**Hand-over after the customer visit: self-propelled glazing robot**

The customer builds glass-handling machines and sells them through dealers to glazing firms and hire fleets. They want a battery-powered robot that grips a pane by vacuum, drives it to the opening and sets it in place, with one operator walking beside the glass. They plan 120 machines a year. Dealers do the servicing, so wearing and hydraulic parts should be ones they can get anywhere.

What it must do:
- Carry 800 kg close in, and 300 kg with the glass 2.0 m ahead of the front axle.
- Hold an upright pane with its centre 3.5 m above the floor, and also set panes flat overhead.
- Turn a pane full circle in its own plane, and move it 40 mm to either side for the final fit without driving.
- Grip narrow panes, down to 500 × 1,800 mm.
- Pass through an opening 1,050 mm wide and 2,200 mm high without a pane.
- Be no longer than 3.2 m when drawn in, and weigh no more than 2,500 kg, for goods lifts and trailers.
- Climb a short 10% ramp without a pane.
- Work six hours on a charge from a 24 V supply, and charge from 230 V.

Safety and site:
- Vacuum lifting on building sites to EN 13155.
- If power fails, neither the pane nor the arm may drop, and the operator must be warned.
- Control is wireless, but work must be able to go on if the radio is out of order.
- It stands outdoors in rain and dust.

It must also fit what they already sell:
- Their 70 mm square uprights, against which a pane leans in transit, plug in on both sides.
- A hand-steered version will follow on the same chassis, so leave a place for its tiller at the rear.

## Design

**Two loads that ask nearly the same**

The machine tips about its front axle. With the arm drawn in, the pads' faces lie 925 mm ahead of it, so 800 kg asks 740 kg m. I give the arm 1,340 mm of travel, which takes the glass to 2,265 mm. At 350 kg, the limit I set in the controller, that is 793 kg m. One counterweight suits both ends of the load curve.

**Two metres of reach from a short machine**

A rigid boom loses at once: 1,924 mm from tail to front axle plus 2,000 mm of reach is 3.9 m. One sliding section would need 1,075 mm of travel. Its guide pads stand 1,250 mm apart when shut, so only 175 mm of overlap would be left. Two sliding sections of 670 mm each keep 580 and 670 mm.

The tubes are S355 hollow sections with 6 mm walls, 140 × 180, 110 × 150 and 80 × 120 mm. In the smallest, 800 kg drawn in is 7.85 kN at 1.115 m from its guide: 8.75 kN m, over 68 cm³ about 129 MPa. At 41° with that section out, the pane is no farther ahead of the axle but 1.51 m from the guide: 175 MPa. The head's own weight adds roughly 30, and more there. The steel yields at 355, but the load curve between these positions and the fatigue of the weld at the nose have to be worked out. Acetal pads on stainless shims take up the tubes' tolerance, and side screws take up the sideways play.

**Ballast that comes off**

Nine rear plates of 28 kg and thirty side plates of 13 kg make about 640 kg. They give 252 × 1.80 + 390 × 1.54 = 1,055 kg m, more than either load. The chassis and batteries balance the arm and head. More wheelbase would do the same work, but costs length and turning room. The plates have hand slots and hang on M20 rods.

Sideways, the front tyres stand only 350 mm off the middle. Two arms therefore swing out by hand and put a roller 1.09 m off it. The rollers stay 18 mm above the floor, so the machine can drive with them out, but it leans a little before they bear. A switch on each arm must bar lifting a pane above driving height, or swinging it aside, until both are out; the switches' place, their cables' way into the hood and the lean at full height have to be worked out.

**Two long pads, two circuits**

A 500 mm pane limits the pads' width. Four round pads of 420 mm in a line would give 4 × 0.116 = 0.46 m². Two pads of 750 × 420 mm, turned lengthwise on one beam, give 0.51 m² within 1,610 mm. Each pad has an inner and an outer chamber of 0.127 m², and each circuit serves one chamber of both pads. If a circuit fails, the grip stays centred.

At −65 kPa and a friction of 0.5, one circuit holds 2 × 0.127 × 65,000 × 0.5 = 8.3 kN, or 1.05 times 800 kg. EN 13155 asks twice the load of each circuit on sites, or a second holding device. Above 420 kg the controller therefore bars lifting until the operator confirms that round slings hold pane and beam. That rests on a button alone, as no wire passes the rotator to the beam; two round slings, not in the model yet, must therefore at least come with every machine. Each is 6 m long, enough for a pane 2.6 m across, and rated 2 t; choked it carries 1.6 t, twice the heaviest pane. Cut-resistant sleeves come with them and go over the pane's edges, which would cut a bare sling.

**What each axis needs, and gets**

All cylinders are reckoned at 180 bar.

- **Lift:** 800 kg at 2.225 m from the pivot is 17.5 kN m. Two 70 mm cylinders push 138 kN, at a lever of 376 mm 52 kN m. At 60° the lever is 240 mm and gives 33 kN m, against 15 from the pane with both sections out and at most 8 from the moving parts.
- **Telescope:** at 60° the pane and about 400 kg of moving parts pull 10 kN along the boom. The middle section's drive is rated 33.5 kN and the inner one's 43 kN, which leaves room for the pads' friction.
- **Side shift:** two 45 mm bars slide in bronze bushes. Their friction may take 22 kN, an estimate to be tested, of the cylinder's 25.
- **Tilt:** the pane asks at most 7.85 kN × 0.69 m = 5.4 kN m, and the head's own parts add nearly 1. A cylinder straight on the frame would lose over half its lever at the ends of 135°, so it works through a rocker and link. It pulls 68 kN, and at its shortest lever of 96 mm gives 6.5 kN m, which leaves little to spare. But that is at −95°, where the head hangs at least 35° below level and the pane asks only 4.9.
- **Swing:** with the swing axis lying level, the pane asks 7.85 × 0.39 = 3.1 kN m, and the head's parts bring it to about 3.3. The worm drive gives 3.5, which leaves little for a pane gripped off centre. Once the stops stand at 50°, it asks about 3.1 even with 100 mm of gripping error.
- **Rotation:** 100 mm of gripping error asks 0.8 kN m; the worm drive gives 1.8.
- **Travel:** the ramp asks 2,190 × 9.81 × 0.1 = 2.1 kN plus rolling. The front axle gives 5.3 kN for short times, 1.6 continuously. Its brake holds 35 × 40 / 0.228 = 6.1 kN.
- **Steering:** two rear wheels flank one post and roll as it turns. With 12 kN on them, scrub is about 12 × 0.7 × 43 mm = 360 N m, to be tested. A 30:1 worm and a 3:1 spur stage give 700.

The post turns in two tapered roller bearings. Worms hold swing, rotation and steering.

**Plates, pins and bought hydraulics**

At 120 a year no casting tool pays its way. The structure is mostly laser-cut S355, welded, with the main pin seats bored afterwards so that weld distortion does not matter. Thick-walled turned bosses give the pins their length of bearing. Pins are 42CrMo4, quenched and tempered, ground and chromed; the main pivots of boom and head run in greased bronze bushes. These are catalogue sizes of ISO 4379, as dealers would have to wait for bushes made to order; flanges are faced to suit, and the short bushes cut to length. The hood is sheet steel with louvres. Cylinders, slewing drives, axle, pumps, valves, bearings and these bushes are bought.

**When the power goes**

Counterbalance and holding valves sit on the load-carrying cylinders. The inner pair is fed through its rods from a manifold with its own valve, so no hose there holds the load. Each vacuum circuit has its pump, a 4 litre tank and a check valve. A monitor fed straight from the battery keeps the circuits alive while they hold a pane, whatever the key does, and sounds the buzzer from its own cell if a supply fails. Letting a pane go takes two buttons and the controller's consent. If the radio is out of order, a wired pendant can take over: its socket and its place on the key switch are built in. The socket alone would leave the work standing, so a pendant with joysticks, a stop button and two release buttons must go out with every machine; the model still lacks it.

Lines to the nose run through an energy chain on the left; the middle cylinder's hoses loop round the pivot on the right. Free loops cross the head's joints, and the vacuum passes the rotator through a rotary union.

**Assembly and access**

The chassis is welded, bored and painted first. Axle, steering, the units under the hood and the ballast follow. The boom sections are slid together and shimmed on the bench, then pinned to the column; the head goes on last. The battery poles are reached through a door on the right, and the batteries slide out to the left once the left panel, the strap and the left rail are off. Grease nipples serve the main bushes.

**Against the brief**

- 800 kg close in; 300 kg at 2.0 m: met on paper, with 350 kg at 2,265 mm; stability to be proof-loaded.
- Pane centre at 3.5 m: height met, 3.92 m at 60°; the lean there is still open. Overhead: met, since lift and tilt add up to 100°.
- Full turn: met, 360°, as long as the head is swung no more than 50° to the right. 40 mm sideways: the stroke is 50 mm each way, but moving 800 kg is to be tested.
- Pane of 500 × 1,800: met, the pads cover 420 × 1,610.
- Opening: met, 953 mm wide over the stabilisers' lugs and 1,923 high with the beam upright and the boom lowered.
- Length: met, 2.85 m of 3.2. Mass: met, 2,190 kg of 2,500.
- Ramp: met for short climbs only.
- Six hours: to be tested; 24 V × 195 Ah allows at most 780 W on average. Charging from 230 V: met, by the built-in 25 A charger.
- EN 13155: the holding factor is reached on paper by vacuum alone up to 420 kg, above that only with the machine's own slings; to be tested.
- Power failure: provided for, to be tested. Wireless control: met, by a cordless handset. Radio fallback: missed until the pendant is added to the machine's parts. Rain and dust: to be tested.
- Uprights: met, the sockets are 72 mm inside. Tiller: met, a socket and four M8 threads wait at the rear.
- Volume: not shown; 120 a year is a machine every two working days, and the hours of welding and boring for each have to be worked out. Parts to be had anywhere: met for bearings, the pivots' bronze bushes, oil seals and most hydraulics; missed for the steering's two gears, the rod-fed inner cylinders and their manifold, the vacuum pads' bronze guides, acetal pads and vacuum seals, which are made to order. Will the customer stock these for its dealers?

Two more hazards stay open. Above 45° of lift the boom's tail comes down to 31 mm over the control box, room for a finger but not a hand. The last 15° therefore take a fresh, held command, at 1°/s with the buzzer on. A pressure-sensitive edge under the tail must also stop the lift at a touch; how it fits into the 31 mm has to be worked out. And the beam can reach the swing motor and the boom, which only the controller prevents. The welded swing stops must move in from 80° to 50°, where the beam clears both; that costs 30° of swing each way. There they would reach about 80 mm past the side plates that hold them, so they need a stronger footing, still to be worked out.

Open points, none of them in the model that follows yet:
- Missed, and holding up release: arm switches, tail edge, swing stops, pendant and slings.
- Waiting for the customer's answer: the question of spares.

design.py (build123d, millimetres) builds the pieces and their assembly, and ends with product, the parts list, where each made piece names the folder of its shop programs. Its other words: bodies: what moves as one, the first standing still; joins: how the copies of a body hold; joints: a tree, each at 0 in the pose drawn; stops: copies that meet at the end of a range; loops: pins that close a linkage; couples: gears, screws, belts and cables; rolls: how it runs on the floor; springs: their two ends; cables: drawn only; order: each copy with the way it comes from, and how far; show: about six seconds of the product at work; along: threaded on before the wire is fixed; carries: the load of its use; yearly: how many are made in a year; spec: the ratings, loads, sizes and flows of such a product; drives: what moves each axis; tools: tool points with their payload. Part 1 of 6:

FILE: design.py
"""Self-propelled glazing robot, 800 kg. x to its right, y forward, z up; the origin lies under the steering post."""

import math
from math import cos, radians, sin, tan

from build123d import *


STEER, STEER_RANGE = -56, (-85, 85)
LIFT, LIFT_RANGE = 36, (-15, 60)
MIDDLE_OUT, INNER_OUT, STAGE_STROKE = 10, 25, 670
SHIFT = 50  # to each side
TILT, TILT_RANGE = 32, (-95, 40)
SWING, SWING_RANGE = -12, (-80, 80)
TURN = -55

# ---- Wheels: tyre radius and width, rim seat and flange radius, rim width, disc offset, bolt circle, pilot
WHEELBASE = 1600
FRONT_R, FRONT_TRACK = 228, 700
REAR_R, REAR_TRACK = 205, 340
FRONT_WHEEL = dict(radius=FRONT_R, width=180, seat=127, flange=140, rim=156, disc=10, circle=114.3, pilot=70)
REAR_WHEEL = dict(radius=REAR_R, width=170, seat=101.5, flange=115, rim=144, disc=25, circle=100, pilot=68)
WHEEL_DISC, WHEEL_BOLTS = 6, 5

# ---- Chassis
HALF = 345  # half the body's width
BELLY, FLOOR_T, SILL_W, SILL_H = 120, 20, 30, 120
DECK, SILL_TOP = BELLY + FLOOR_T, BELLY + SILL_H
SILL_REAR, SILL_FRONT, BULKHEAD_T = 390, 1330, 20
RAIL_X, RAIL_T, BUMPER_Y = 195, 20, 1820
AXLE_PAD_X, AXLE_PAD_Z, SEAT_T = 150, 45, 20
AXLE_BOLTS = [(x, y) for x in (-20, 20) for y in (-48, 48)]
AXLE_TAPS = [(s * AXLE_PAD_X + x, y) for s in (1, -1) for x, y in AXLE_BOLTS]
COLUMN_X, COLUMN_T, COLUMN_R = 50, 15, 95  # inner face, plate, radius of the head
COLUMN_HALF = COLUMN_X + COLUMN_T
PIVOT = (300, 1210)
FOOT_PIN, FOOT_X, FOOT_T, FOOT_Z, FOOT_REAR = (460, 870), 195, 10, 768, 280
FOOT_EDGE, FOOT_SLOPE = ((FOOT_REAR, 838), (400, 882)), 24
FOOT_WALL, FOOT_WEB = 8, 360  # a web behind each lift cylinder's eye closes its foot into a box
COLUMN_BACK, COLUMN_FRONT = ((248, 742), (210, 1180)), ((440, 770), (390, 1210))
PANEL_AT, PANEL_SIZE, PANEL_WINDOW, PANEL_T = 322, (92, 150), (78, 112, 8), 3  # the instruments, along the column's back
PANEL_SCREWS = [(x, y) for x in (-38, 38) for y in (-67, 67)]
BUTTONS_AT, VACUUM_SWITCHES_AT = [(-21, -17), (21, -17)], [(19, 32), (-19, 32)]  # stop button, reset button
PENDANT_Y, PENDANT_PLATE, PENDANT_WINDOW = -125, 76, 36  # the pendant's socket has a plate of its own, under the instruments
PENDANT_SCREWS = [(x, y) for x in (-30, 30) for y in (-30, 30)]
COLUMN_CLAMP = (290, 990)  # holds the telescope's hoses to the right side
LAMP_AT, AERIAL_AT = 310, 200  # along the column's front
TAIL_Y, TAIL_LOW, TAIL_TOP, TAIL_T, TAIL_LID = -112, 484, 742, 20, 12
TAIL_HALF = COLUMN_HALF + TAIL_T
LASH_HOLE = (352, 205)
REAR_DOUBLER, REAR_DOUBLER_AT = (92, 84, 6), (286, 182)
DRAIN_D, DRAINS = 20, [(0, 420)] + [(x, y) for x in (-285, 285) for y in (420, 900, 1250)]  # every bay of the floor drains

# ---- Ballast
WEIGHT_T, WEIGHT_HALF, REAR_WEIGHTS, SIDE_WEIGHTS = 20, 363, 9, 15
REAR_RODS = [(0, 576), (0, 703)]
SIDE_RODS = [(-52, 640), (135, 640)]
HAND_SLOT = (112, 38)
LEDGE_SCREWS = [(x, TAIL_Y + TAIL_T / 2) for x in (-55, 0, 55)]
LEDGE_END, LEDGE_BAR, LEDGE_BAR_D, LEDGE_EAR_T = TAIL_Y - REAR_WEIGHTS * WEIGHT_T - 12, (-298, 457), 25, 10

# ---- Hood
SKIN_T, FRAME_T, HOOD_T = 2, 6, 3
HOOD_REAR = ((385, SILL_TOP), (305, 712))
HOOD_TOP = HOOD_REAR[1][1]
NOSE_LINE = [(1146, HOOD_TOP), (1600, 535), (1760, 440), (1838, 338)]
ARCH_R, SEAM_Y = 245, 1066
ROOF_Z, ROOF_HALF, ROOF_SLOPE, ROOF_REAR = 760, 215, 20, 300
RIB_T, RIB_Y, REAR_RIB_Y, ROOF_SCREW = 12, (660, 990), 335, 105  # screw: down the shoulder
NOSE_BARS, NOSE_SCREWS = (60, 420), (-300, 0, 300)
REAR_PANEL_SCREWS = [(345, 692), (560, 692), (800, 692), (1048, 692), (1048, 545), (1048, 400), (1048, 260), (405, 260), (378, 410), (353, 555)]
FRONT_PANEL_SCREWS = [(1084, 692), (1084, 545), (1084, 400), (1084, 260), (1200, 668), (1390, 595), (1590, 515), (1735, 445), (1318, 260)]
LOUVRE, LOUVRE_PITCH = (64, 14, 6), 35  # length, width, height
LEFT_LOUVRES = [(y, 316 + LOUVRE_PITCH * k) for y in (750, 845, 940) for k in range(7)]
VENT, VENT_AT, VENT_LAP = (224, 286, 12), (1210, 467), 26  # a louvred cover lies flush in each front panel
VENT_SCREWS, VENT_LOUVRES = [(-80, 130), (80, 130), (-99, 0), (99, 0), (0, -130)], [(y, 25 * k) for y in (-47, 47) for k in range(-3, 4)]
DOOR = (490, 1020, 275, 555, 16)  # from y, to y, from z, to z, corner
DOOR_LOUVRES = [(610 + 96 * (n + k % 2 / 2), 310 + LOUVRE_PITCH * k) for k in range(7) for n in range(4 - k % 2)]  # rows of four and of three in turn
DOOR_LAP, DOOR_HINGES, DOOR_LATCHES, DOOR_OPEN = 12, (325, 505), [(980, 325), (980, 505)], 170
DOOR_AXIS = (HALF + 7, DOOR[0] - 2)
WINDOWS = [((685, 620), (170, 80)), ((530, 615), (60, 70))]  # middle and size: the charging panel, the isolator
WINDOW_SCREWS = [[(x, y) for x in (-70, 70) for y in (-48, 48)], [(0, y) for y in (-44, 44)]]
HOSE_WINDOW, HOSE_WINDOW_AT, TRIM = (100, 54, 20), (130, 482), 3  # in each rear wall; a rubber trim lines every opening that cables pass
BULKHEAD_WINDOW, BULKHEAD_WINDOW_Z, COLUMN_WINDOW, COLUMN_WINDOW_AT = (160, 70, 30), 420, (56, 70, 20), 70
HOSE_PLATE, HOSE_PLATE_SCREWS = (-235, 185), [(x, y) for x in (-65, 65) for y in (-35, 35)]
ROOF_SEAL = (12, 196, 4)  # closes the roof's gap on each side of the column

# ---- Stabilisers
STAB_Y, STAB_Z, STAB_TUBE, STAB_WALL, STAB_CORNER, SPACER_T = 1185, 185, 50, 8, 12, 15
STAB_LEAN = 6.5  # the pin leans outward, so the roller sinks from 100 above the floor to 18 as the arm swings out
STAB_X = HALF + SPACER_T + STAB_CORNER + (STAB_TUBE / 2 - STAB_CORNER) * (cos(radians(STAB_LEAN)) + sin(radians(STAB_LEAN)))  # the folded arm lies on its stop
STAB_EAR, EAR_HALF, EAR_STRAIGHT, EAR_LAP = 15, 35, 75, 80  # the ears are wider than the arm and the lug fills their gap, to prop a side with 5 kN
LUG_T, LUG_PLATE, LUG_R = STAB_TUBE - 1, 50, 88
STAB_HALF = STAB_TUBE / 2 + STAB_EAR
STAB_PIN_D, LUG_BUSH = 45, (45, 50, 20)  # ISO 3547 wrapped bushes: 5 kN on the roller gives 200 MPa at their edges, and they bear 250
STAB_LOCK, LOCK_D, LOCK_HOLE = 65, 20, 20.5  # the lock pin goes through both ears: the wheels' 5.3 kN peak at the roller shears it with 93 MPa
LOCK_TIP, LOCK_NECK, LOCK_LIFT = 12, 38, 80
STAB_ROOT, STAB_END, ROLLER_D, ROLLER_W, ROLLER_DROP = 100, 685, 96, 36, 38
FORK_T, FORK_WIDE, FORK_BEND, ROLLER_OUT = 6, 55, 8, 13
SOCKET, SOCKET_DEEP, SOCKET_T, SOCKET_Z = 84, 78, 6, (128, 413)
SOCKET_Y, SOCKET_BAND, SOCKET_BANDS = STAB_Y + EAR_HALF + SOCKET / 2, (14, 8), (135, 225)

# ---- Steering
HOUSING_D, HOUSING_LOW, HOUSING_TOP, HOUSING_NIPPLE = 120, 470, 750, 540  # it stands 8 above the deck, and is filled with grease between two seals
POST_BEARING, INNER_BEARING, OUTER_BEARING = (55, 90, 23), (40, 68, 19), (30, 55, 17)  # 32011, 32008 and 32006
CONE_GRIP, CONE_PLAY, CUP_GRIP = 0.02, 0.02, 0.03  # the post's lower cone sits on m5, the other cones slide on g6, and the cups sit in N7
POST_NUT, NUT_PITCH = (45, 65, 13), 1.5  # a KMK 9 lock nut sets the post's bearings
HUB_NUT, NUT_CROWN, SPLIT_PIN_D = (24, 36, 15), (34, 6, 5.5), 5  # DIN 937 castle nut: thread, across flats, height; its crown, and the slots' depth and width
POST_D, POST_SEAL, LOWER_BEARING_Z, UPPER_BEARING_Z, REAR_AXLE_D = 90, (70, 95, 10), 482, 738, 50
HUB_INNER, HUB_OUTER, HUB_LIP = -45, 35, 9  # the hub bearings' outer faces, from the middle of the wheel, and the hub beyond them
HUB_SEAL, SPACER_SEAL, HUB_SPACER = (REAR_AXLE_D - 0.1, INNER_BEARING[1], 8), (40, OUTER_BEARING[1], 7), 11  # the spacer brings the nut out of the hub
HUB_NUT_Z, STUB_END = HUB_OUTER + HUB_SPACER, HUB_OUTER + 4  # the outer cone's seat ends inside the spacer
SPLIT_PIN_Z, AXLE_END = HUB_NUT_Z + HUB_NUT[2] - NUT_CROWN[1] / 2, HUB_NUT_Z + HUB_NUT[2] + 4
MODULE, GEAR_TEETH, PINION_TEETH, GEAR_FACE = 3, 60, 20, 32
GEAR_Z, GEAR_TOP, GEAR_HUB, GEAR_BORE, PINION_HUB, PINION_BORE = 753, 801, 68, 45, 48, 25
GEAR_SEAL = (GEAR_HUB, POST_BEARING[1], 10)  # closes the housing's top, and runs on the gear's hub
PINION_Y = MODULE * (GEAR_TEETH + PINION_TEETH) / 2
GEAR_KEY, PINION_KEY = (14, 9, 5.5, 56), (8, 7, 4, 45)  # DIN 6885: width, height, depth in the shaft, length
GEAR_KEY_Z, PINION_KEY_Z = GEAR_TOP - 2.5 - GEAR_KEY[3] / 2, GEAR_TOP - 1 - PINION_KEY[3] / 2
REDUCER_Z, REDUCER_FOOT, CONTROL_TOP = 805, 8, 925
STAND_X, STAND_T, STAND_Y, STAND_TOP = 62, 20, (78, 152), REDUCER_Z - SKIN_T  # the reducer's two welded stands
STAND_TAPS, STAND_DOWEL, STAND_DOWEL_DEEP = (90, 140), 115, 14
REDUCER_BOLTS, REDUCER_DOWELS = ([(s * (STAND_X + STAND_T / 2), y) for s in (1, -1) for y in row] for row in (STAND_TAPS, [STAND_DOWEL]))
TILLER_T, TILLER_SCREWS, GLAND_Z, GLAND_SCREWS = 12, [(x, z) for x in (-60, 60) for z in (775, 910)], 812, [(x, 798) for x in (-22, 22)]
BRACE_PINS, BRACE_X, BRACE_T, BRACE_D = [(0, 370), (-130, 300), (-85, 215)], 45.2, 8, 25
LID_T, COVER_X, COVER_Y = 6, (72, 130, 165), (TAIL_Y, 144)
LID_SCREWS = [(-45, TAIL_Y + 6), (45, TAIL_Y + 6), (-35, PINION_Y), (35, PINION_Y)]
COVER_SCREWS = [(88, -80), (88, 20), (88, 120)]
SWITCH_X, SWITCH_Z, SWITCH_HOLE = 104, (830, 885), 22.5
TRAY_AT, TRAY_SIZE, TRAY_T, TRAY_SCREWS = (335, 962), (300, 150), 3, [(-58, 70), (58, 70)]
TRAY_TAPS = [(TRAY_AT[0] + y, TRAY_AT[1] + z) for y, z in TRAY_SCREWS]

# ---- Under the hood
BATTERY, BATTERY_Y, BATTERY_RAIL = (522, 240, 220), (772, 1012), (24, 440, 6)
POLE_X, POLE_Y, POLE_COVER = (205, 259), (-70, 70), (30, 18)  # the poles face the door
BAY_Y, BAY_T, MEMBER_T, MEMBER_TOP = (652, 1158), 6, 15, 262  # the batteries stand above the sills, between two cross members, and slide out to the left
BAY_Z = SILL_TOP + BAY_T
BATTERY_TOP = BAY_Z + BATTERY[2]
RAIL_OUT, RAIL_FRONT, RAIL_SCREWS = (BATTERY[0] + BATTERY_RAIL[0]) / 2, BATTERY_Y[1] + (BATTERY[1] + BATTERY_RAIL[0]) / 2, (-180, 180)
RAIL_TAPS = [(x, sum(BATTERY_Y) / 2 + y) for x in (RAIL_OUT, -RAIL_OUT) for y in RAIL_SCREWS] + [(x, RAIL_FRONT) for x in RAIL_SCREWS]
STRAP_Y, EARTH_AT = (620, 1190), (292, 520)
SHELF_Z, SHELF_T, SHELF_POSTS = 502, 6, [(x, y) for x in (-302, 302) for y in (620, 965)]
# where each unit stands, and half the spacing of its screws
POWER_PACK, CHARGER, CONTACTOR, FUSE = ((-175, 514), (90, 105)), ((130, 514), (40, 105)), ((240, 450), (0, 42)), ((240, 570), (0, 42))
PACK_TANK, PACK_BLOCK, PACK_HIGH = 250, 300, 440
VACUUM_PUMPS, VACUUM_TANKS = [((x, 1250), (35, 62)) for x in (62, -62)], [((x, 1250), (62, 62)) for x in (200, -200)]
VALVE_BANK, TRACTION, CONVERTER = ((-125, 705), (120, 35)), ((-165, 900), (65, 95)), ((-45, 900), (0, 65))
CONTROLLER, RECEIVER = ((135, 695), (85, 0)), ((135, 780), (70, 0))
RELAY_BOX, SAFETY_RELAY, LEVEL_SENSOR = ((135, 625), (70, 0)), ((275, 705), (0, 50)), ((-288, 800), (0, 38))
MONITOR = ((-20, 794), (52, 0))
SHELF_UNITS = (VALVE_BANK, TRACTION, CONVERTER, CONTROLLER, RECEIVER, RELAY_BOX, SAFETY_RELAY, LEVEL_SENSOR, MONITOR)
BOARD, BOARD_AT, STANDOFF = (100, 140, 1.6), [(75, 925), (190, 925)], 12
BOARD_HOLES = [(x, y) for x in (-45, 45) for y in (-65, 0, 65)]
TERMINAL_X, COILS_Y, END_Y = -42, 26, 54.5  # keyed plugs: the coils' lie in the middle, the supply's at one end and the bus's at the other
BOARD_COVER = ((132, 925), (90, 92))

# ---- Boom: y along it from the pivot, z up from it
BOOM_Z, WALL, CORNER, GUIDE_GAP, TUBE_PLAY = 205, 6, 12, 9, 1.6  # the gap between two sections; the room that rings leave for a tube's tolerance
PAD_T, SHIM_T = 7.3, 1.5  # each pad lies on 0 to 3 mm of shims, chosen for 0.2 of play with the tubes as they come
OUTER, MIDDLE, INNER = (140, 180, -340, 1040), (110, 150, -330, 1170), (80, 120, -290, 1180)  # width, height, tail, mouth
CHEEK_T, TAIL_PLATE_T, RING_T = 15, 10, 12
TAIL_BOTTOM = BOOM_Z - OUTER[1] / 2  # the tail stays 110 above the control box at 45 degrees of lift, and 31 at 60 (ISO 13854: 100 for a hand, 25 for a finger)
CHEEK_X = OUTER[0] / 2
CHEEK_HALF, BOOM_TOP = CHEEK_X + CHEEK_T, BOOM_Z + OUTER[1] / 2
PIVOT_D, BOSS_T, KEEPER_SCREWS = 50, 15, (-38, 38)
LIFT_PIN, LIFT_X, LIFT_EYE, FORK_TOP = (940, 10), 140, 50, 50
SIDE_PLAY = 0.5  # each side, of whatever turns in a welded fork
EAR_X = LIFT_X + LIFT_EYE / 2 + SIDE_PLAY
LIFTING_BAR, RAM_Z, SLIM_X = (200, 420), 365, 70
RAM_PIN, RAM_PIN_D, COLLAR_Y, COLLAR_T = (255, RAM_Z), 25, 1050, 20
ADJUSTER, ADJUSTER_T, ADJUSTER_BACK, ADJUSTER_Z = 50, 30, 55, {OUTER: 34, MIDDLE: 30}
PUCK_HOLE, SIDE_PUCK, PUCK_DISC_T, PUCK_PLAY, ADJUSTING_SCREW = 40, (39.8, 14), 6, 0.1, 35  # a steel disc spreads the screw's push over the puck
PUCK_POCKET = SIDE_PUCK[1] + PUCK_DISC_T - WALL  # puck and disc sink flush into it while a section is slid in
WEAR_PAD, WEAR_PAD_BACK, WEAR_PAD_PEGS, DOUBLER_T = 90, 60, (-25, 25), 12
TAIL_PUCKS, TAIL_PUCK_D, PUCK_SPIGOT = [(0, 0, -1), (1, 0, 0), (-1, 0, 0)], 50, 20  # the way each faces; a full-width pad on top takes the load
CHAIN_X, CHAIN_H, CHAIN_R, CHAIN_PITCH, CHAIN_FLOOR = (-220, -115), 50, 90, 56, 145
CHAIN_BEND, CHAIN_FIXED, CHAIN_MOVING, CHAIN_SCREWS = 205, 975, 1040, (-195, -140)
CHAIN_TRAY, CHAIN_TRAY_T, CHAIN_TRAY_SCREWS = (80, 1010), 3, [(y, 118) for y in (130, 400, 670, 860)]
HOSE_TRAY, HOSE_TRAY_SCREWS, HOSE_FLOOR = (205, 825), [(y, 152) for y in (250, 780)], 175
MANUAL_SCREWS, CHEEK_CLAMP = [(205, 112), (590, 112)], (20, 200)
FILTERS = [(-190, 235), (-115, 235)]
FILTER_SCREWS = [(y + 24, z) for y, z in FILTERS]
GAUGE_BLOCK, TAIL_GUARD_SCREWS, GUARD_T = ((0, -170), (0, 105)), [(-51, -250), (-51, -90)], 3
GUARD_HALF, GUARD_FOOT, SIDE_GUARD, SIDE_GUARD_T = 125, (-62, -40), (-88, 64), 2  # the side guard: where its wall rises, and how high
INCLINOMETER, DRAW_WIRE, WIRE_AT = ((-25, 40), (0, 38)), ((0, 130), (50, 0)), (24, 323)
DRAW_WIRE_CASE = (76, 76, 60)  # 1012 of its 3000 of wire are out with the boom in, and 2352 at full reach
RATING_PLATE, RATING_Z = (90, 86, 1), 220
RATING_SCREWS = [(x, RATING_Z + z) for x in (-39, 39) for z in (-37, 37)]
ROD_VALVE, ROD_SPIGOT, ROD_SLEEVE, ROD_WASHER, ROD_FLOAT = (184, 50, 48), 20, (22, 40, 6), (13, 35, 5), 2  # the inner rods' valve; their sleeves (shank, flange, its thickness) float in the nose
ROD_HEAD = (28, 12)  # the valve is clamped on its 300 mm2: 125 MPa from the screw at 80 N m (38 kN), and 210 with a stall at 200 bar on top
SENSOR_PLATE_T = 8
SENSOR_Z = BOOM_TOP + SENSOR_PLATE_T

# ---- Head: y forward and z up from the tilt pin
TILT_Y, BAR_D, PIN_D, PIN_PLAY = 1545, 45, 30, 0.06
BARS, SLEEVE_D, SLEEVE_HALF = [(-305, 110), (-305, -110)], 66, 94
NOSE_BACK_T, NOSE_X, NOSE_T, NOSE_TOP = 20, 45, 15, 395
SHIFT_BORE, SHIFT_ROD, SHIFT_BARREL, SHIFT_SCREWS = 50, 25, 60, (-46, 46)
HEAD_VALVE, HEAD_VALVE_HIGH = ((-158, 1185), (35, 38)), 76
END_X, END_T, CROSS_Y, CROSS_T, CROSS_HALF = 150, 20, -232, 20, 130
ARM_X, ARM_T = 55, 20
TRUNNION, ROCKER_PIN, LINK_PIN = (-250, 350), (-165, 40), (125, 120)
ROCKER_LONG, ROCKER_SHORT, ROCKER_ANGLE, LINK_LENGTH = 310, 284, 15, 200
LINK_T, FORK_GAP, ROCKER_T = 25, 34, 15
LINK_EYES = [(0, 34, 120), (LINK_LENGTH, 42, 60)]  # place, radius, and the way its grease nipple points
STUB_SCREWS, STUB_LONG, STUB_FLANGE = (-27, 27), 40, 8
SIDE_X, SIDE_T, FRAME_LOW, FRAME_HIGH, FRAME_PLATE = 115, 15, -147, 355, 12
CLAMP_AT, CLAMP_PITCH, CLAMP_HOSE, CLAMP_HIGH = [(75, -95), (86, 235)], 20, 12, 27  # the hose clamps on the left side
KNEE = ((73, 271), (143, FRAME_HIGH - FRAME_PLATE))
SWING_AT, SWING_HALF, SWING_HIGH, SWING_END_T, SWING_T, SWING_FACE, SWING_BACK = (290, 110), 95, 185, 20, 12, 112, -33
DRIVE_D, DRIVE_DEEP, OUTPUT_D, WORM_AT, APRON_Y, APRON_T = 264, 70, 150, (-140, -36), 100, 10  # a 7 inch slewing drive: 47 teeth of module 5 on a 45 worm
DRIVE_SCREWS, SWING_OUTPUT_CIRCLE, ROTATOR_CIRCLE, HUB_CIRCLE = (203.2, 8, 22.5), 120, 120, 170
DRIVE_DOWELS, SWING_DOWELS, SWING_BORE = (DRIVE_SCREWS[0], 4, 45), (104, 3, 90), 40  # dowels take the swing's torque
ROTATOR_DOWELS, HUB_DOWELS, BOSS_PILOT = (ROTATOR_CIRCLE, 2, 60), (HUB_CIRCLE, 2, 60), 3  # these centre the rotator, the hub and the swing's upper boss
ROTATOR_WORM, ROTATOR_SENSOR = (-150, 37, 125), (40, 23)  # the worm's place and half length
HEAD_SENSOR, DRIVE_GUARD_SCREWS = ((0, 140), (38, 0)), [(66, y) for y in (-50, 50)]
HUB_Y, HUB_T, BEAM, BEAM_WALL, BEAM_CORNER, BEAM_HALF = 185, 12, 50, 8, 12, 775
PAD_X, PAD_STEPS = 430, (0, 140, 280)
BEAM_Y = HUB_Y + HUB_T + BEAM / 2
SADDLE_T, SADDLE_BOLTS = 8, (-35, 35)
UNION_SCREWS, UNION_DEEP, BUFFER, UNION_NUT = (-35, 35), 58, 15, 6  # the spindle is fast to the beam and the body floats on two rubber buffers

# ---- Pads: z toward the glass, from the back of the swivel disc
SWIVEL_Y, DISC_T, DISC_D, DISC_NECK, RING_CIRCLE, SWIVEL_LOCK = 300, 16, 170, 150, 188, 56
CARRIER, CARRIER_T, PAD_STUDS = (270, 310), 12, [(x, y) for x in (-87, 87) for y in (-127, 127)]
PAD_SLEEVE_D, SLEEVE_PLAY, PAD_TRAVEL = 20, 0.1, 5  # 0.08 of the play is left once the sleeve is plated and its guide pressed in
SPRING_FREE, SPRING_FITTED, SPRING_D, SPRING_WIRE, SPRING_COILS = 51, 41, 35, 4, 4  # 220 N as fitted and 330 at the stop; the guides take the pane's weight and its moment
PLUNGER_THREAD, PLUNGER_REACH, PLUNGER_LIFT = 15, 28, 14
PAD, PAD_PLATE_T, GROOVE, SEAL_W, SEAL_T = (750, 420, 80), 15, 5, 12, 15
SEALS = [(738, 408, 74), (396, 368, 50)]  # two vacuum chambers of 0.127 m2 each
GRIP, GRIP_T = (22, 330, 6), 6  # rubber ribs take the glass's weight by friction, stop it with the seals squeezed by a quarter, and close the bolts' holes
GRIPS_AT = [s * x for x in (29, 87, 150, 235, 325) for s in (1, -1)]  # the glass spans 68 at most: 7 MPa in a 6 mm leaf
PAD_PORTS, PAD_GAUGES = [(175, 90), (280, 90)], [(176, -70), (285, -70)]
GAUGE_FOOT, GAUGE_SPIGOT, GAUGE_SCREWS = (70, 44, 10), 8, [(-28, 0), (28, 0)]
PAD_BACK = DISC_T + CARRIER_T + SPRING_FITTED
PAD_FACE = PAD_BACK + PAD_PLATE_T + GRIP_T
PANE, PANE_OFF, PANE_EDGE = (2200, 1000, 24), (-200, 0), 14

# ---- Flanged bushes: bore, seat, flange diameter, length, flange. Grease reaches each pair through the gap between them, and the flanges are faced to suit the fork as welded. All but the pads' guides are ISO 4379 bushes
PIVOT_BUSH, BAR_BUSH, LINK_BUSH, PIN_BUSH = (PIVOT_D, 60, 68, 45, 4.5), (BAR_D, 55, 63, 40, 5), (BAR_D, 55, 63, 11, 4), (PIN_D, 38, 44, 11, 4)
PAD_GUIDE = (PAD_SLEEVE_D, 24, 26, CARRIER_T - 0.5, SPRING_FITTED - PAD_TRAVEL)
PIVOT_BOSS_D, TILT_BOSS_D, ROCKER_BOSS_D, SWING_BOSS_D = 80, 68, 54, 64
WASHER_T, NIPPLE_THREAD, PIVOT_NIPPLE = 8, 5, -15


# ======== Sketching and placing


def contour(*circles):
    """The face inside a belt laid anticlockwise round circles (x, y, r): r 0 is a corner, and a negative r a hollow."""
    circles = [(*c, 0)[:3] for c in circles]
    runs = []
    for (ax, ay, ar), (bx, by, br) in zip(circles, circles[1:] + circles[:1]):
        turn = math.atan2(by - ay, bx - ax) + math.asin((ar - br) / math.hypot(bx - ax, by - ay))
        way, out = Vector(cos(turn), sin(turn)), Vector(sin(turn), -cos(turn))
        runs.append((Vector(ax, ay) + out * ar, Vector(bx, by) + out * br, way))
    edges = []
    for (_, end, way), (start, stop, _) in zip(runs[-1:] + runs, runs):
        if (end - start).length > 1e-6:
            edges.append(Edge.make_tangent_arc(end, way, start))
        edges.append(Edge.make_line(start, stop))
    return Face(Wire(edges))


def outline(*corners, r=0):
    """The face inside corners (x, y) or (x, y, radius); r rounds those that name no radius."""
    corners = [(*c, r)[:3] for c in corners]
    if sum(a[0] * b[1] - a[1] * b[0] for a, b in zip(corners, corners[1:] + corners[:1])) < 0:
        corners.reverse()
    circles = []
    for before, (x, y, radius), after in zip(corners[-1:] + corners, corners, corners[1:] + corners[:1]):
        here = Vector(x, y)
        a, b = (Vector(*before[:2]) - here).normalized(), (Vector(*after[:2]) - here).normalized()
        centre = here + (a + b) * (radius / abs(a.cross(b).Z)) if radius else here
        circles.append((centre.X, centre.Y, radius if b.cross(a).Z > 0 else -radius))
    return contour(*circles)


def oblong(x0, x1, y0, y1, r=0):
    return outline((x0, y0), (x1, y0), (x1, y1), (x0, y1), r=r)


def centred(length, width, r=0, at=(0, 0)):
    return oblong(at[0] - length / 2, at[0] + length / 2, at[1] - width / 2, at[1] + width / 2, r)


def slot(a, b, width):
    return contour((*a, width / 2), (*b, width / 2))


def disc(d, at=(0, 0)):
    return Pos(*at) * Face(Wire.make_circle(d / 2))


def hexagon(across):
    return outline(*circle_of(across / cos(radians(30)), 6))


def symmetric(*corners):
    """The corners of a right half, and their mirror images."""
    return [*corners, *[(-c[0], *c[1:]) for c in reversed(corners)]]


def polar(length, angle, origin=(0, 0)):
    return (origin[0] + length * cos(radians(angle)), origin[1] + length * sin(radians(angle)))


def circle_of(d, count, start=0, origin=(0, 0)):
    return [polar(d / 2, start + 360 * k / count, origin) for k in range(count)]


def bearing_to(a, b):
    return math.degrees(math.atan2(b[1] - a[1], b[0] - a[0]))


def feet(unit, local=False):
    """The screws of a unit, on the plate that carries it or about its own middle."""
    (x, y), (dx, dy) = ((0, 0), unit[1]) if local else unit
    return sorted({(x + sx * dx, y + sy * dy) for sx in (-1, 1) for sy in (-1, 1)})


def holes(points, d, depth=80, on=Location()):
    """Holes through what lies within depth of a plane."""
    with Locations(*[on * Pos(*p) for p in points]):
        Cylinder(d / 2, 2 * depth, mode=Mode.SUBTRACT)


def blind_holes(places, d, depth, core_d, run_on):
    """Holes down from each place; the drilled core runs on, and ends in the drill's point."""
    core, end = core_d / 2, -depth - run_on
    section = Plane.XZ * outline((0, 0), (d / 2, 0), (d / 2, -depth), (core, -depth), *[(core, end)] * (run_on > 0), (0, end - core / tan(radians(59))))
    add([place * Solid.revolve(section, 360, Axis.Z) for place in places], mode=Mode.SUBTRACT)


def tapped_blind(places, d, depth):
    blind_holes(places, d, depth, d - PITCH[d], 3 * PITCH[d])


def cut(*faces, depth=80):
    for face in faces:
        extrude(face, depth, both=True, mode=Mode.SUBTRACT)


def block(x0, x1, y0, y1, z0, z1, r=0, mode=Mode.ADD):
    extrude(Pos(0, 0, z0) * oblong(x0, x1, y0, y1, r), z1 - z0, mode=mode)


def rod(d, a, b, mode=Mode.ADD):
    way = Vector(b) - Vector(a)
    add(Solid.make_cylinder(d / 2, way.length, Plane(a, z_dir=way)), mode=mode)


def turned(*corners, mode=Mode.ADD):
    """A half section (radius, z) revolved about z."""
    revolve(Plane.XZ * outline(*corners), Axis.Z, mode=mode)


def beyond(on, a, b, angle, t, radius):
    """The underside of the flange that is bent off the edge a to b, to its left: x along the edge from its middle, y away."""
    edge = on * Pos((a[0] + b[0]) / 2, (a[1] + b[1]) / 2) * Rot(0, 0, bearing_to(a, b))
    height = t + radius if angle > 0 else -radius
    return edge, edge * Pos(0, 0, height) * Rot(angle, 0, 0) * Pos(0, 0, -height), height


def flange(a, b, angle, t, radius, shape, on=Location()):
    """Bends a flange up (or down, if the angle is negative); shape is its length or its outline. Gives its underside."""
    edge, face, height = beyond(on, a, b, angle, t, radius)
    half = math.dist(a, b) / 2
    axis = Axis((0, 0, height), (math.copysign(1, angle), 0, 0)).located(edge)
    add(Solid.revolve(edge * (Plane.XZ * oblong(-half, half, 0, t)), abs(angle), axis))
    if shape:
        extrude(face * (shape if isinstance(shape, Face) else oblong(-half, half, 0, shape)), t)
    return face


def facing(point, way):
    """A place whose z points that way."""
    return Location(Plane(point, x_dir=(0, 1, 0) if abs(way[0]) > 0.99 else (1, 0, 0), z_dir=way))


def side(x, y=0, z=0):
    """For a plate drawn in side view, thick toward +x."""
    return facing((x, y, z), RIGHT)


def pair(x, t, y=0, z=0):
    """The right and the left copy of a plate whose inner face lies at x."""
    return [side(x, y, z), side(-x - t, y, z)]


def across(y, x=0, z=0):
    """For a plate drawn as seen from behind, thick toward -y."""
    return facing((x, y, z), BACK)


def outward(x, y=0, z=0):
    """Two places that face away from the middle plane, right and left."""
    return [facing((x, y, z), RIGHT), facing((-x, y, z), LEFT)]


def sloping(a, b, x=0):
    """For a plate across the machine whose y runs from a to b of the side view."""
    return Pos(x, *a) * Rot(bearing_to(a, b), 0, 0)


def point(place, x=0, y=0, z=0):
    return [round(v, 4) for v in (place * Pos(x, y, z)).position]


def heading(place, x, y, z):
    return [round(v, 6) for v in ((place * Pos(x, y, z)).position - place.position).normalized()]


RIGHT, LEFT, AHEAD, BACK, UP, DOWN = (1, 0, 0), (-1, 0, 0), (0, 1, 0), (0, -1, 0), (0, 0, 1), (0, 0, -1)
PITCH = {3: 0.5, 4: 0.7, 5: 0.8, 6: 1, 8: 1.25, 10: 1.5, 12: 1.75, 16: 2, 20: 2.5}
FLIP = Rot(180, 0, 0)


# ======== The linkages


def lift_pin_at(lift):
    return polar(math.hypot(*LIFT_PIN), lift + bearing_to((0, 0), LIFT_PIN), PIVOT)


def tilt_linkage(tilt):
    """The rocker's angle, and where the rod's pin, the rocker's link pin and the frame's link pin lie."""
    frame_pin = polar(math.hypot(*LINK_PIN), tilt + bearing_to((0, 0), LINK_PIN))
    span = math.dist(ROCKER_PIN, frame_pin)
    angle = bearing_to(ROCKER_PIN, frame_pin) + math.degrees(math.acos((ROCKER_LONG**2 + span**2 - LINK_LENGTH**2) / (2 * ROCKER_LONG * span)))
    return angle, polar(ROCKER_SHORT, angle + ROCKER_ANGLE, ROCKER_PIN), polar(ROCKER_LONG, angle, ROCKER_PIN), frame_pin


LIFT_SHUT, LIFT_OPEN, LIFT_NOW = (math.dist(FOOT_PIN, lift_pin_at(a)) for a in (*LIFT_RANGE, LIFT))
TILT_OPEN, TILT_SHUT, TILT_NOW = (math.dist(TRUNNION, tilt_linkage(a)[1]) for a in (*TILT_RANGE, TILT))
ROCKER_NOW, ROD_PIN_AT, KNUCKLE_AT, FRAME_PIN_AT = tilt_linkage(TILT)
ROCKER_HOLES = [polar(ROCKER_SHORT, ROCKER_ANGLE), (ROCKER_LONG, 0)]

ON_BASE = Location()
ON_POST = Rot(0, 0, STEER)
ON_PINION = Pos(0, PINION_Y) * Rot(0, 0, 270 + 180 / PINION_TEETH + (90 - STEER) * GEAR_TEETH / PINION_TEETH)
ON_BOOM = Pos(0, *PIVOT) * Rot(LIFT, 0, 0)
ON_MIDDLE = ON_BOOM * Pos(0, MIDDLE_OUT, 0)
ON_INNER = ON_MIDDLE * Pos(0, INNER_OUT, 0)
ON_HEAD = ON_INNER * Pos(0, TILT_Y, BOOM_Z)
ON_ROCKER = ON_HEAD * Pos(0, *ROCKER_PIN) * Rot(ROCKER_NOW, 0, 0)
ON_LINK = ON_HEAD * sloping(KNUCKLE_AT, FRAME_PIN_AT)
ON_TILT_RAM = ON_HEAD * sloping(TRUNNION, ROD_PIN_AT)
ON_LIFT_RAMS = [sloping(FOOT_PIN, lift_pin_at(LIFT), x) for x in (LIFT_X, -LIFT_X)]
ON_TILT = ON_HEAD * Rot(TILT, 0, 0)
ON_SWING_SEAT = ON_TILT * Pos(0, *SWING_AT)
ON_SWING = ON_SWING_SEAT * Rot(0, 0, SWING)
ON_BEAM = ON_SWING * Rot(0, TURN, 0)
ON_PADS = [ON_BEAM * facing((x, SWIVEL_Y, 0), AHEAD) for x in (PAD_X, -PAD_X)]
ON_PAD_PLATES = [ON_PADS[0], ON_PADS[1] * Rot(0, 0, 180)]
ON_FRONT_WHEELS = outward(FRONT_TRACK / 2, WHEELBASE, FRONT_R)
ON_REAR_WHEELS = [ON_POST * p for p in outward(REAR_TRACK / 2, 0, REAR_R)]
ON_STABS = [Pos(s * STAB_X, STAB_Y, STAB_Z) * Rot(0, s * STAB_LEAN, 0) for s in (1, -1)]
ON_COLUMN_BACK, ON_COLUMN_FRONT = sloping(*COLUMN_BACK), sloping(*COLUMN_FRONT)
ON_INSTRUMENTS = ON_COLUMN_BACK * Pos(0, PANEL_AT)
ON_HOOD_REAR = sloping(*HOOD_REAR)
ON_BEVELS = [Pos(s * sum(COVER_X[1:]) / 2, TAIL_Y + (COVER_X[2] - COVER_X[1]) / 2, SWITCH_Z[1]) * Rot(0, 0, s * 45) * across(0) for s in (1, -1)]
ON_NOSE = sloping(*NOSE_LINE[:2])
ON_SHOULDERS = [Rot(0, 0, a) * Pos(ROOF_HALF, 0, ROOF_Z) * Rot(0, ROOF_SLOPE, 0) for a in (0, 180)]
ON_PIVOT_BOSS, ON_TILT_BOSS, ON_ROCKER_BOSS = side(0, *PIVOT) * Rot(0, 0, PIVOT_NIPPLE), ON_HEAD * side(0) * Rot(0, 0, -90), ON_ROCKER * side(0) * Rot(0, 0, -90)
ON_SLEEVES = [ON_HEAD * side(0, *bar) * Rot(0, 0, turn) for bar, turn in zip(BARS, (90, -90))]
ON_SWING_BOSS = ON_SWING * Pos(0, 0, SWING_HIGH) * Rot(0, 0, -30)
SWING_BOSS = FRAME_HIGH - FRAME_PLATE - SWING_AT[1] - SWING_HIGH - PIN_BUSH[4] - 2 * SIDE_PLAY
ON_NIPPLES = [
    ON_PIVOT_BOSS * side(PIVOT_BOSS_D / 2), *[sleeve * side(SLEEVE_D / 2) for sleeve in ON_SLEEVES], ON_TILT_BOSS * side(TILT_BOSS_D / 2), ON_ROCKER_BOSS * side(ROCKER_BOSS_D / 2),
    *[ON_LINK * side(0, x) * Rot(0, 0, way) * side(r) for x, r, way in LINK_EYES], ON_SWING_BOSS * side(SWING_BOSS_D / 2, 0, (SWING_BOSS - BOSS_PILOT) / 2),
    facing((0, HOUSING_D / 2, HOUSING_NIPPLE), AHEAD),
]


# ======== Chassis


def box_tube(width, height, wall, corner, length):
    """Adds a length of hollow section along z."""
    extrude(centred(width, height, corner), length)
    extrude(centred(width - 2 * wall, height - 2 * wall, corner - wall), length, mode=Mode.SUBTRACT)


def boss(bore, outside, low, high, greased=False):
    """A welded-in boss along z, with a lead-in at each end of its bore; a grease nipple points along +x."""
    inner, outer = bore / 2, outside / 2
    with BuildPart() as part:
        turned((inner + 1, low), (outer - 1, low), (outer, low + 1), (outer, high - 1), (outer - 1, high), (inner + 1, high), (inner, high - 1), (inner, low + 1))
        if greased:
            rod(6, (0, 0, (low + high) / 2), (outside, 0, (low + high) / 2), Mode.SUBTRACT)
    return part.part


def make_floor():
    with BuildPart() as plate:
        extrude(oblong(SILL_W - HALF, HALF - SILL_W, SILL_REAR, SILL_FRONT), FLOOR_T)
        holes([p for unit in (POWER_PACK, CHARGER, CONTACTOR, FUSE, *VACUUM_PUMPS, *VACUUM_TANKS) for p in feet(unit)], 6)
        holes([EARTH_AT], 6)
        holes(SHELF_POSTS + [(0, y) for y in STRAP_Y], 10)
        holes(DRAINS, DRAIN_D)
    return plate.part


def make_cross_member():
    """The rear one takes the column's foot across to the sills"""
    with BuildPart() as plate:
        extrude(oblong(SILL_W - HALF, HALF - SILL_W, DECK, MEMBER_TOP), MEMBER_T)
    return plate.part


def make_battery_tray():
    with BuildPart() as plate:
        extrude(oblong(-288, 288, *BAY_Y), BAY_T)
        holes(RAIL_TAPS, 6)
    return plate.part


def make_sill():
    with BuildPart() as bar:
        extrude(centred(SILL_W, SILL_H), SILL_FRONT - SILL_REAR)
    return bar.part


def make_rear_member():
    with BuildPart() as plate:
        extrude(oblong(-HALF, HALF, BELLY, SILL_TOP), 15)
    return plate.part


def make_rear_doubler():
    """Stiffens the rear member beside a lashing lug; it is also welded in its slot."""
    with BuildPart() as plate:
        extrude(centred(*REAR_DOUBLER[:2], 8), REAR_DOUBLER[2])
        cut(slot((-20, 0), (20, 0), 28))
    return plate.part


def make_bulkhead():
    inside = HALF - SKIN_T - FRAME_T
    with BuildPart() as plate:
        extrude(outline(*symmetric((inside, BELLY), (inside, 480))), BULKHEAD_T)
        cut(centred(*BULKHEAD_WINDOW, (0, BULKHEAD_WINDOW_Z)))
    return plate.part


def make_rail():
    start = SILL_FRONT + BULKHEAD_T
    with BuildPart() as plate:
        extrude(outline((start, 130), (BUMPER_Y, 130), (BUMPER_Y, 325), (1740, 425, 40), (start, 470)), RAIL_T)
        cut(slot((WHEELBASE, 100), (WHEELBASE, FRONT_R), 76))
    return plate.part


def make_axle_seat():
    with BuildPart() as plate:
        extrude(centred(2 * (RAIL_X - AXLE_PAD_X), 140), SEAT_T)
        holes(AXLE_BOLTS, 13.5)
    return plate.part


def make_bumper():
    with BuildPart() as plate:
        extrude(oblong(-RAIL_X - RAIL_T - 10, RAIL_X + RAIL_T + 10, BELLY, 330, 10), 15)
    return plate.part


def make_column_side():
    step, toe = TAIL_TOP - TAIL_LID, BAY_Y[0] - MEMBER_T
    with BuildPart() as plate:
        extrude(contour((SILL_REAR, DECK), (toe, DECK), (toe, MEMBER_TOP), (500, 760), (*FOOT_PIN, 42), (465, 975, -40), (*PIVOT, COLUMN_R), (240, step), (120, step), (120, TAIL_LOW), (300, TAIL_LOW), (SILL_REAR, SILL_TOP)), COLUMN_T)
        holes([PIVOT], PIVOT_BOSS_D + 0.4)
        holes([FOOT_PIN], PIN_D)
        holes([(440, 620)], 90)  # hoses and cables
        holes(TRAY_TAPS, 8)
        holes([COLUMN_CLAMP], 6)
    return plate.part


def make_column_back():
    with BuildPart() as plate:
        extrude(oblong(-COLUMN_X, COLUMN_X, 2, math.dist(*COLUMN_BACK)), 8)
        cut(centred(*PANEL_WINDOW, (0, PANEL_AT)), centred(*COLUMN_WINDOW, (0, COLUMN_WINDOW_AT)))
        holes([(0, PANEL_AT + PENDANT_Y)], PENDANT_WINDOW)
        holes(PANEL_SCREWS + [(x, PENDANT_Y + y) for x, y in PENDANT_SCREWS], 5, on=Pos(0, PANEL_AT))
    return plate.part


def make_column_front():
    with BuildPart() as plate:
        extrude(oblong(-COLUMN_X, COLUMN_X, 0, math.dist(*COLUMN_FRONT) - 2), 8)
        holes([(0, LAMP_AT), (0, AERIAL_AT)], 16)
        holes([(0, 418)], 26)  # the grease gun
    return plate.part


def make_column_cap():
    with BuildPart() as sheet:
        extrude(oblong(-COLUMN_X, COLUMN_X, -28, 0), 6)
        flange((-COLUMN_X, 0), (COLUMN_X, 0), -180, 6, COLUMN_R - 11, 0)
    return sheet.part


def make_spine_plate():
    with BuildPart() as plate:
        extrude(oblong(-COLUMN_X, COLUMN_X, 5, 255), 8)
    return plate.part


def make_pivot_boss():
    return boss(PIVOT_BUSH[1], PIVOT_BOSS_D, -COLUMN_HALF, COLUMN_HALF, True)


def make_foot_side():
    with BuildPart() as plate:
        extrude(contour((FOOT_REAR, FOOT_Z), (440, FOOT_Z), (*FOOT_PIN, 38), FOOT_EDGE[1], FOOT_EDGE[0]), FOOT_T)
        holes([FOOT_PIN], PIN_D)
    return plate.part


FOOT_SPAN = FOOT_X + FOOT_T - COLUMN_HALF


def make_foot_top():
    with BuildPart() as plate:
        extrude(centred(FOOT_SPAN / cos(radians(FOOT_SLOPE)), math.dist(*FOOT_EDGE)), FOOT_WALL)
    return plate.part


def foot_wall(y, low):
    """Stands across a lift cylinder's foot, up to its sloping top."""
    rake = radians(bearing_to(*FOOT_EDGE))
    eave = FOOT_EDGE[0][1] + (y - FOOT_REAR) * tan(rake)
    under_top = [(x, eave + (FOOT_X + FOOT_T - x) * tan(radians(FOOT_SLOPE)) / cos(rake)) for x in (FOOT_X, COLUMN_HALF)]
    with BuildPart() as plate:
        extrude(outline((COLUMN_HALF, low), (FOOT_X, low), *under_top), FOOT_WALL)
    return plate.part


def make_foot_back():
    return foot_wall(FOOT_REAR, FOOT_Z)


def make_foot_web():
    return foot_wall(FOOT_WEB, FOOT_Z + FOOT_WALL)


def make_foot_bottom():
    with BuildPart() as plate:
        extrude(centred(FOOT_X - COLUMN_HALF, 145), FOOT_WALL)
    return plate.part


def make_foot_ring():
    with BuildPart() as plate:
        extrude(disc(70), 20)
        holes([(0, 0)], PIN_D + 0.5)
    return plate.part


def make_tail_side():
    with BuildPart() as plate:
        extrude(oblong(TAIL_Y + TAIL_T, 285, TAIL_LOW, TAIL_TOP - TAIL_LID), TAIL_T)
        holes(SIDE_RODS, 20)
    return plate.part


def make_tail_end():
    with BuildPart() as plate:
        extrude(oblong(-TAIL_HALF, TAIL_HALF, TAIL_LOW, TAIL_TOP - TAIL_LID), TAIL_T)
        holes(REAR_RODS, 20)
        tapped_blind([facing((x, TAIL_LOW, TAIL_T / 2), BACK) for x, _ in LEDGE_SCREWS], 10, 20)
    return plate.part


def make_tail_top():
    with BuildPart() as plate:
        extrude(oblong(-TAIL_HALF, TAIL_HALF, TAIL_Y, 238), TAIL_LID)
        holes([(0, 0)], HOUSING_D + 0.4)
    return plate.part


def make_tail_bottom():
    with BuildPart() as plate:
        extrude(oblong(-TAIL_HALF, TAIL_HALF, TAIL_Y + 36, 118), TAIL_LID)
        holes([(0, 0)], HOUSING_D + 0.4)
    return plate.part


def make_weight_ledge():
    """The rear ballast stands on this tongue while its nuts are tightened."""
    with BuildPart() as plate:
        extrude(oblong(-TAIL_HALF, TAIL_HALF, LEDGE_END, TAIL_Y + 28, 8), TAIL_LID)
        holes(LEDGE_SCREWS, 11)
    return plate.part


def make_ledge_ear():
    with BuildPart() as plate:
        extrude(contour((LEDGE_END + 70, TAIL_LOW), (LEDGE_END, TAIL_LOW), (*LEDGE_BAR, 18), (LEDGE_END + 70, TAIL_LOW - TAIL_LID)), LEDGE_EAR_T)
        holes([LEDGE_BAR], 11)
    return plate.part


def make_ledge_bar():
    """Takes a tow hook or a sling."""
    return pin(LEDGE_BAR_D, 2 * TAIL_HALF, play=0)


def make_steering_housing():
    seat, seal, low, top, out = (POST_BEARING[1] - CUP_GRIP) / 2, POST_SEAL[1] / 2, HOUSING_LOW, HOUSING_TOP, HOUSING_D / 2
    lower, upper = LOWER_BEARING_Z + POST_BEARING[2], UPPER_BEARING_Z - POST_BEARING[2]
    with BuildPart() as housing:
        turned((seal + 1, low), (out - 1, low), (out, low + 1), (out, top - 1), (out - 1, top), (seat + 1, top), (seat, top - 1), (seat, upper), (40, upper), (40, lower), (seat, lower), (seat, low + POST_SEAL[2]), (seal, low + POST_SEAL[2]), (seal, low + 1))
        rod(6, (0, 0, HOUSING_NIPPLE), (0, HOUSING_D, HOUSING_NIPPLE), Mode.SUBTRACT)
    return housing.part


def make_tiller_plate():
    """Carries the socket for the tiller that the hand-steered version has; screws keep its four threads clean."""
    with BuildPart() as plate:
        extrude(oblong(-78, 78, TAIL_TOP, CONTROL_TOP), TILLER_T)
        cut(slot((0, TAIL_TOP - 10), (0, TAIL_TOP + 12), 36))
        holes([(0, GLAND_Z - 16)], 16)  # the tiller's cable
        holes(TILLER_SCREWS, 8)
        holes(GLAND_SCREWS, 6)
        tapped_blind([facing((x, CONTROL_TOP, TILLER_T / 2), AHEAD) for x, _ in LID_SCREWS[:2]], 6, 14)
    return plate.part


def make_gland_cover():
    with BuildPart() as plate:
        extrude(outline(*symmetric((12, GLAND_Z - 36, 6), (42, GLAND_Z - 16, 10), (42, GLAND_Z, 3))), SKIN_T)
        holes(GLAND_SCREWS, 6.6)
    return plate.part


def make_tiller_socket():
    with BuildPart() as tube:
        box_tube(80, 70, 5, 10, 55)
        holes([(0, 0)], 16, on=side(0, 0, 30))
    return tube.part


def make_lashing_lug():
    with BuildPart() as plate:
        extrude(outline((SILL_REAR - 15, 160), (SILL_REAR - 15, 268), (330, 268, 15), (330, 180, 10)), 10)
        holes([LASH_HOLE], 12.5)
        cut(slot((LASH_HOLE[0], 236), (LASH_HOLE[0], 250), 14))
    return plate.part

def make_socket():
    """A channel, open outward, that takes the 70 mm upright against which a pane is carried; drawn on its web."""
    radius, (low, high) = 10, SOCKET_Z
    half = SOCKET / 2 - SOCKET_T - radius
    with BuildPart() as sheet:
        extrude(oblong(-half, half, low, high), SOCKET_T)
        for s in (1, -1):
            flange(*[(s * half, high), (s * half, low)][::s], 90, SOCKET_T, radius, SOCKET_DEEP - SOCKET_T - radius)
        holes([(low + 200, SOCKET / 2)], 14, on=side(0))
    return sheet.part


def make_socket_band():
    with BuildPart() as plate:
        extrude(centred(SOCKET, SOCKET_BAND[0]), SOCKET_BAND[1])
    return plate.part


def make_socket_spacer():
    with BuildPart() as plate:
        extrude(centred(56, 90), SPACER_T)
    return plate.part


def make_arm_stop():
    with BuildPart() as plate:
        extrude(centred(40, 30, 4), SPACER_T)
    return plate.part


def make_stabiliser_lug():
    """It leans with its pin: its lower edge lies on the sill, and the wedge above is filled with weld."""
    lean = radians(STAB_LEAN)
    sill = (HALF - STAB_X) / cos(lean) + LUG_T / 2 * tan(lean)
    with BuildPart() as plate:
        extrude(outline((sill, EAR_HALF), (sill, -LUG_R), (LUG_R, -LUG_R, LUG_R), (LUG_R, EAR_HALF)), LUG_T)
        holes([(0, 0)], LUG_BUSH[1])
        holes([(0, -STAB_LOCK), (STAB_LOCK, 0)], LOCK_HOLE)
    return plate.part


# ======== Hood


def make_hood_frame():
    with BuildPart() as plate:
        extrude(outline(HOOD_REAR[0], (NOSE_LINE[2][0], SILL_TOP), *NOSE_LINE[2::-1], HOOD_REAR[1]), FRAME_T)
        holes([(WHEELBASE, FRONT_R)], 2 * ARCH_R)
        cut(outline((420, 272), (645, 272, 10), (645, SILL_TOP - 5, 0), (900, SILL_TOP - 5, 0), (900, 272, 10), (1036, 272), (1036, 680), (352, 680), r=15), centred(VENT[0] - 2 * VENT_LAP, VENT[1] - 2 * VENT_LAP, 15, VENT_AT))
        holes(REAR_PANEL_SCREWS + FRONT_PANEL_SCREWS, 6)
        holes(VENT_SCREWS, 6, on=Pos(*VENT_AT))
    return plate.part


def roof_underside(x):
    return ROOF_Z - max(x - ROOF_HALF, 0) * tan(radians(ROOF_SLOPE))


FRAME_X = HALF - SKIN_T - FRAME_T


def rear_wall(hand):
    rise = lambda x: (roof_underside(x) - 2 - SILL_TOP) / sin(radians(bearing_to(*HOOD_REAR)))
    with BuildPart() as plate:
        extrude(outline(*handed([(COLUMN_HALF, 1), (FRAME_X, 1), (FRAME_X, rise(FRAME_X)), (ROOF_HALF, rise(0)), (COLUMN_HALF, rise(0))], hand)), FRAME_T)
        cut(centred(*HOSE_WINDOW, *handed([HOSE_WINDOW_AT], hand)))
        if hand < 0:  # the tank's filler and dipstick lie behind the access plate
            cut(centred(106, 80, 10, HOSE_PLATE))
            holes([(HOSE_PLATE[0] + x, HOSE_PLATE[1] + y) for x, y in HOSE_PLATE_SCREWS], 6)
    return plate.part


def make_right_rear_wall():
    return rear_wall(1)


def make_left_rear_wall():
    return rear_wall(-1)


def make_hose_plate():
    with BuildPart() as plate:
        extrude(centred(160, 100, 8), SKIN_T)
        holes(HOSE_PLATE_SCREWS, 6.6)
    return plate.part


def rib_screw(hand):
    x, z = polar(ROOF_SCREW, -ROOF_SLOPE, (ROOF_HALF, ROOF_Z))
    return Pos(hand * x, z, RIB_T / 2) * Rot(0, 0, -hand * ROOF_SLOPE) * Rot(-90, 0, 0)


def make_roof_rib():
    with BuildPart() as plate:
        extrude(outline(*symmetric((ROOF_HALF - 10, ROOF_Z - 36, 30), (FRAME_X, 678), (FRAME_X, roof_underside(FRAME_X)), (ROOF_HALF, ROOF_Z, 20))), RIB_T)
        tapped_blind([rib_screw(1), rib_screw(-1)], 6, 12)
    return plate.part


def make_rear_rib():
    with BuildPart() as plate:
        extrude(outline((ROOF_HALF, ROOF_Z - 40), (FRAME_X, 678), (FRAME_X, roof_underside(FRAME_X)), (ROOF_HALF, ROOF_Z)), RIB_T)
        tapped_blind([rib_screw(1)], 6, 12)
    return plate.part


def make_nose_bar():
    with BuildPart() as plate:
        extrude(centred(2 * FRAME_X, 36), 8)
        holes([(x, 0) for x in NOSE_SCREWS], 6)
    return plate.part
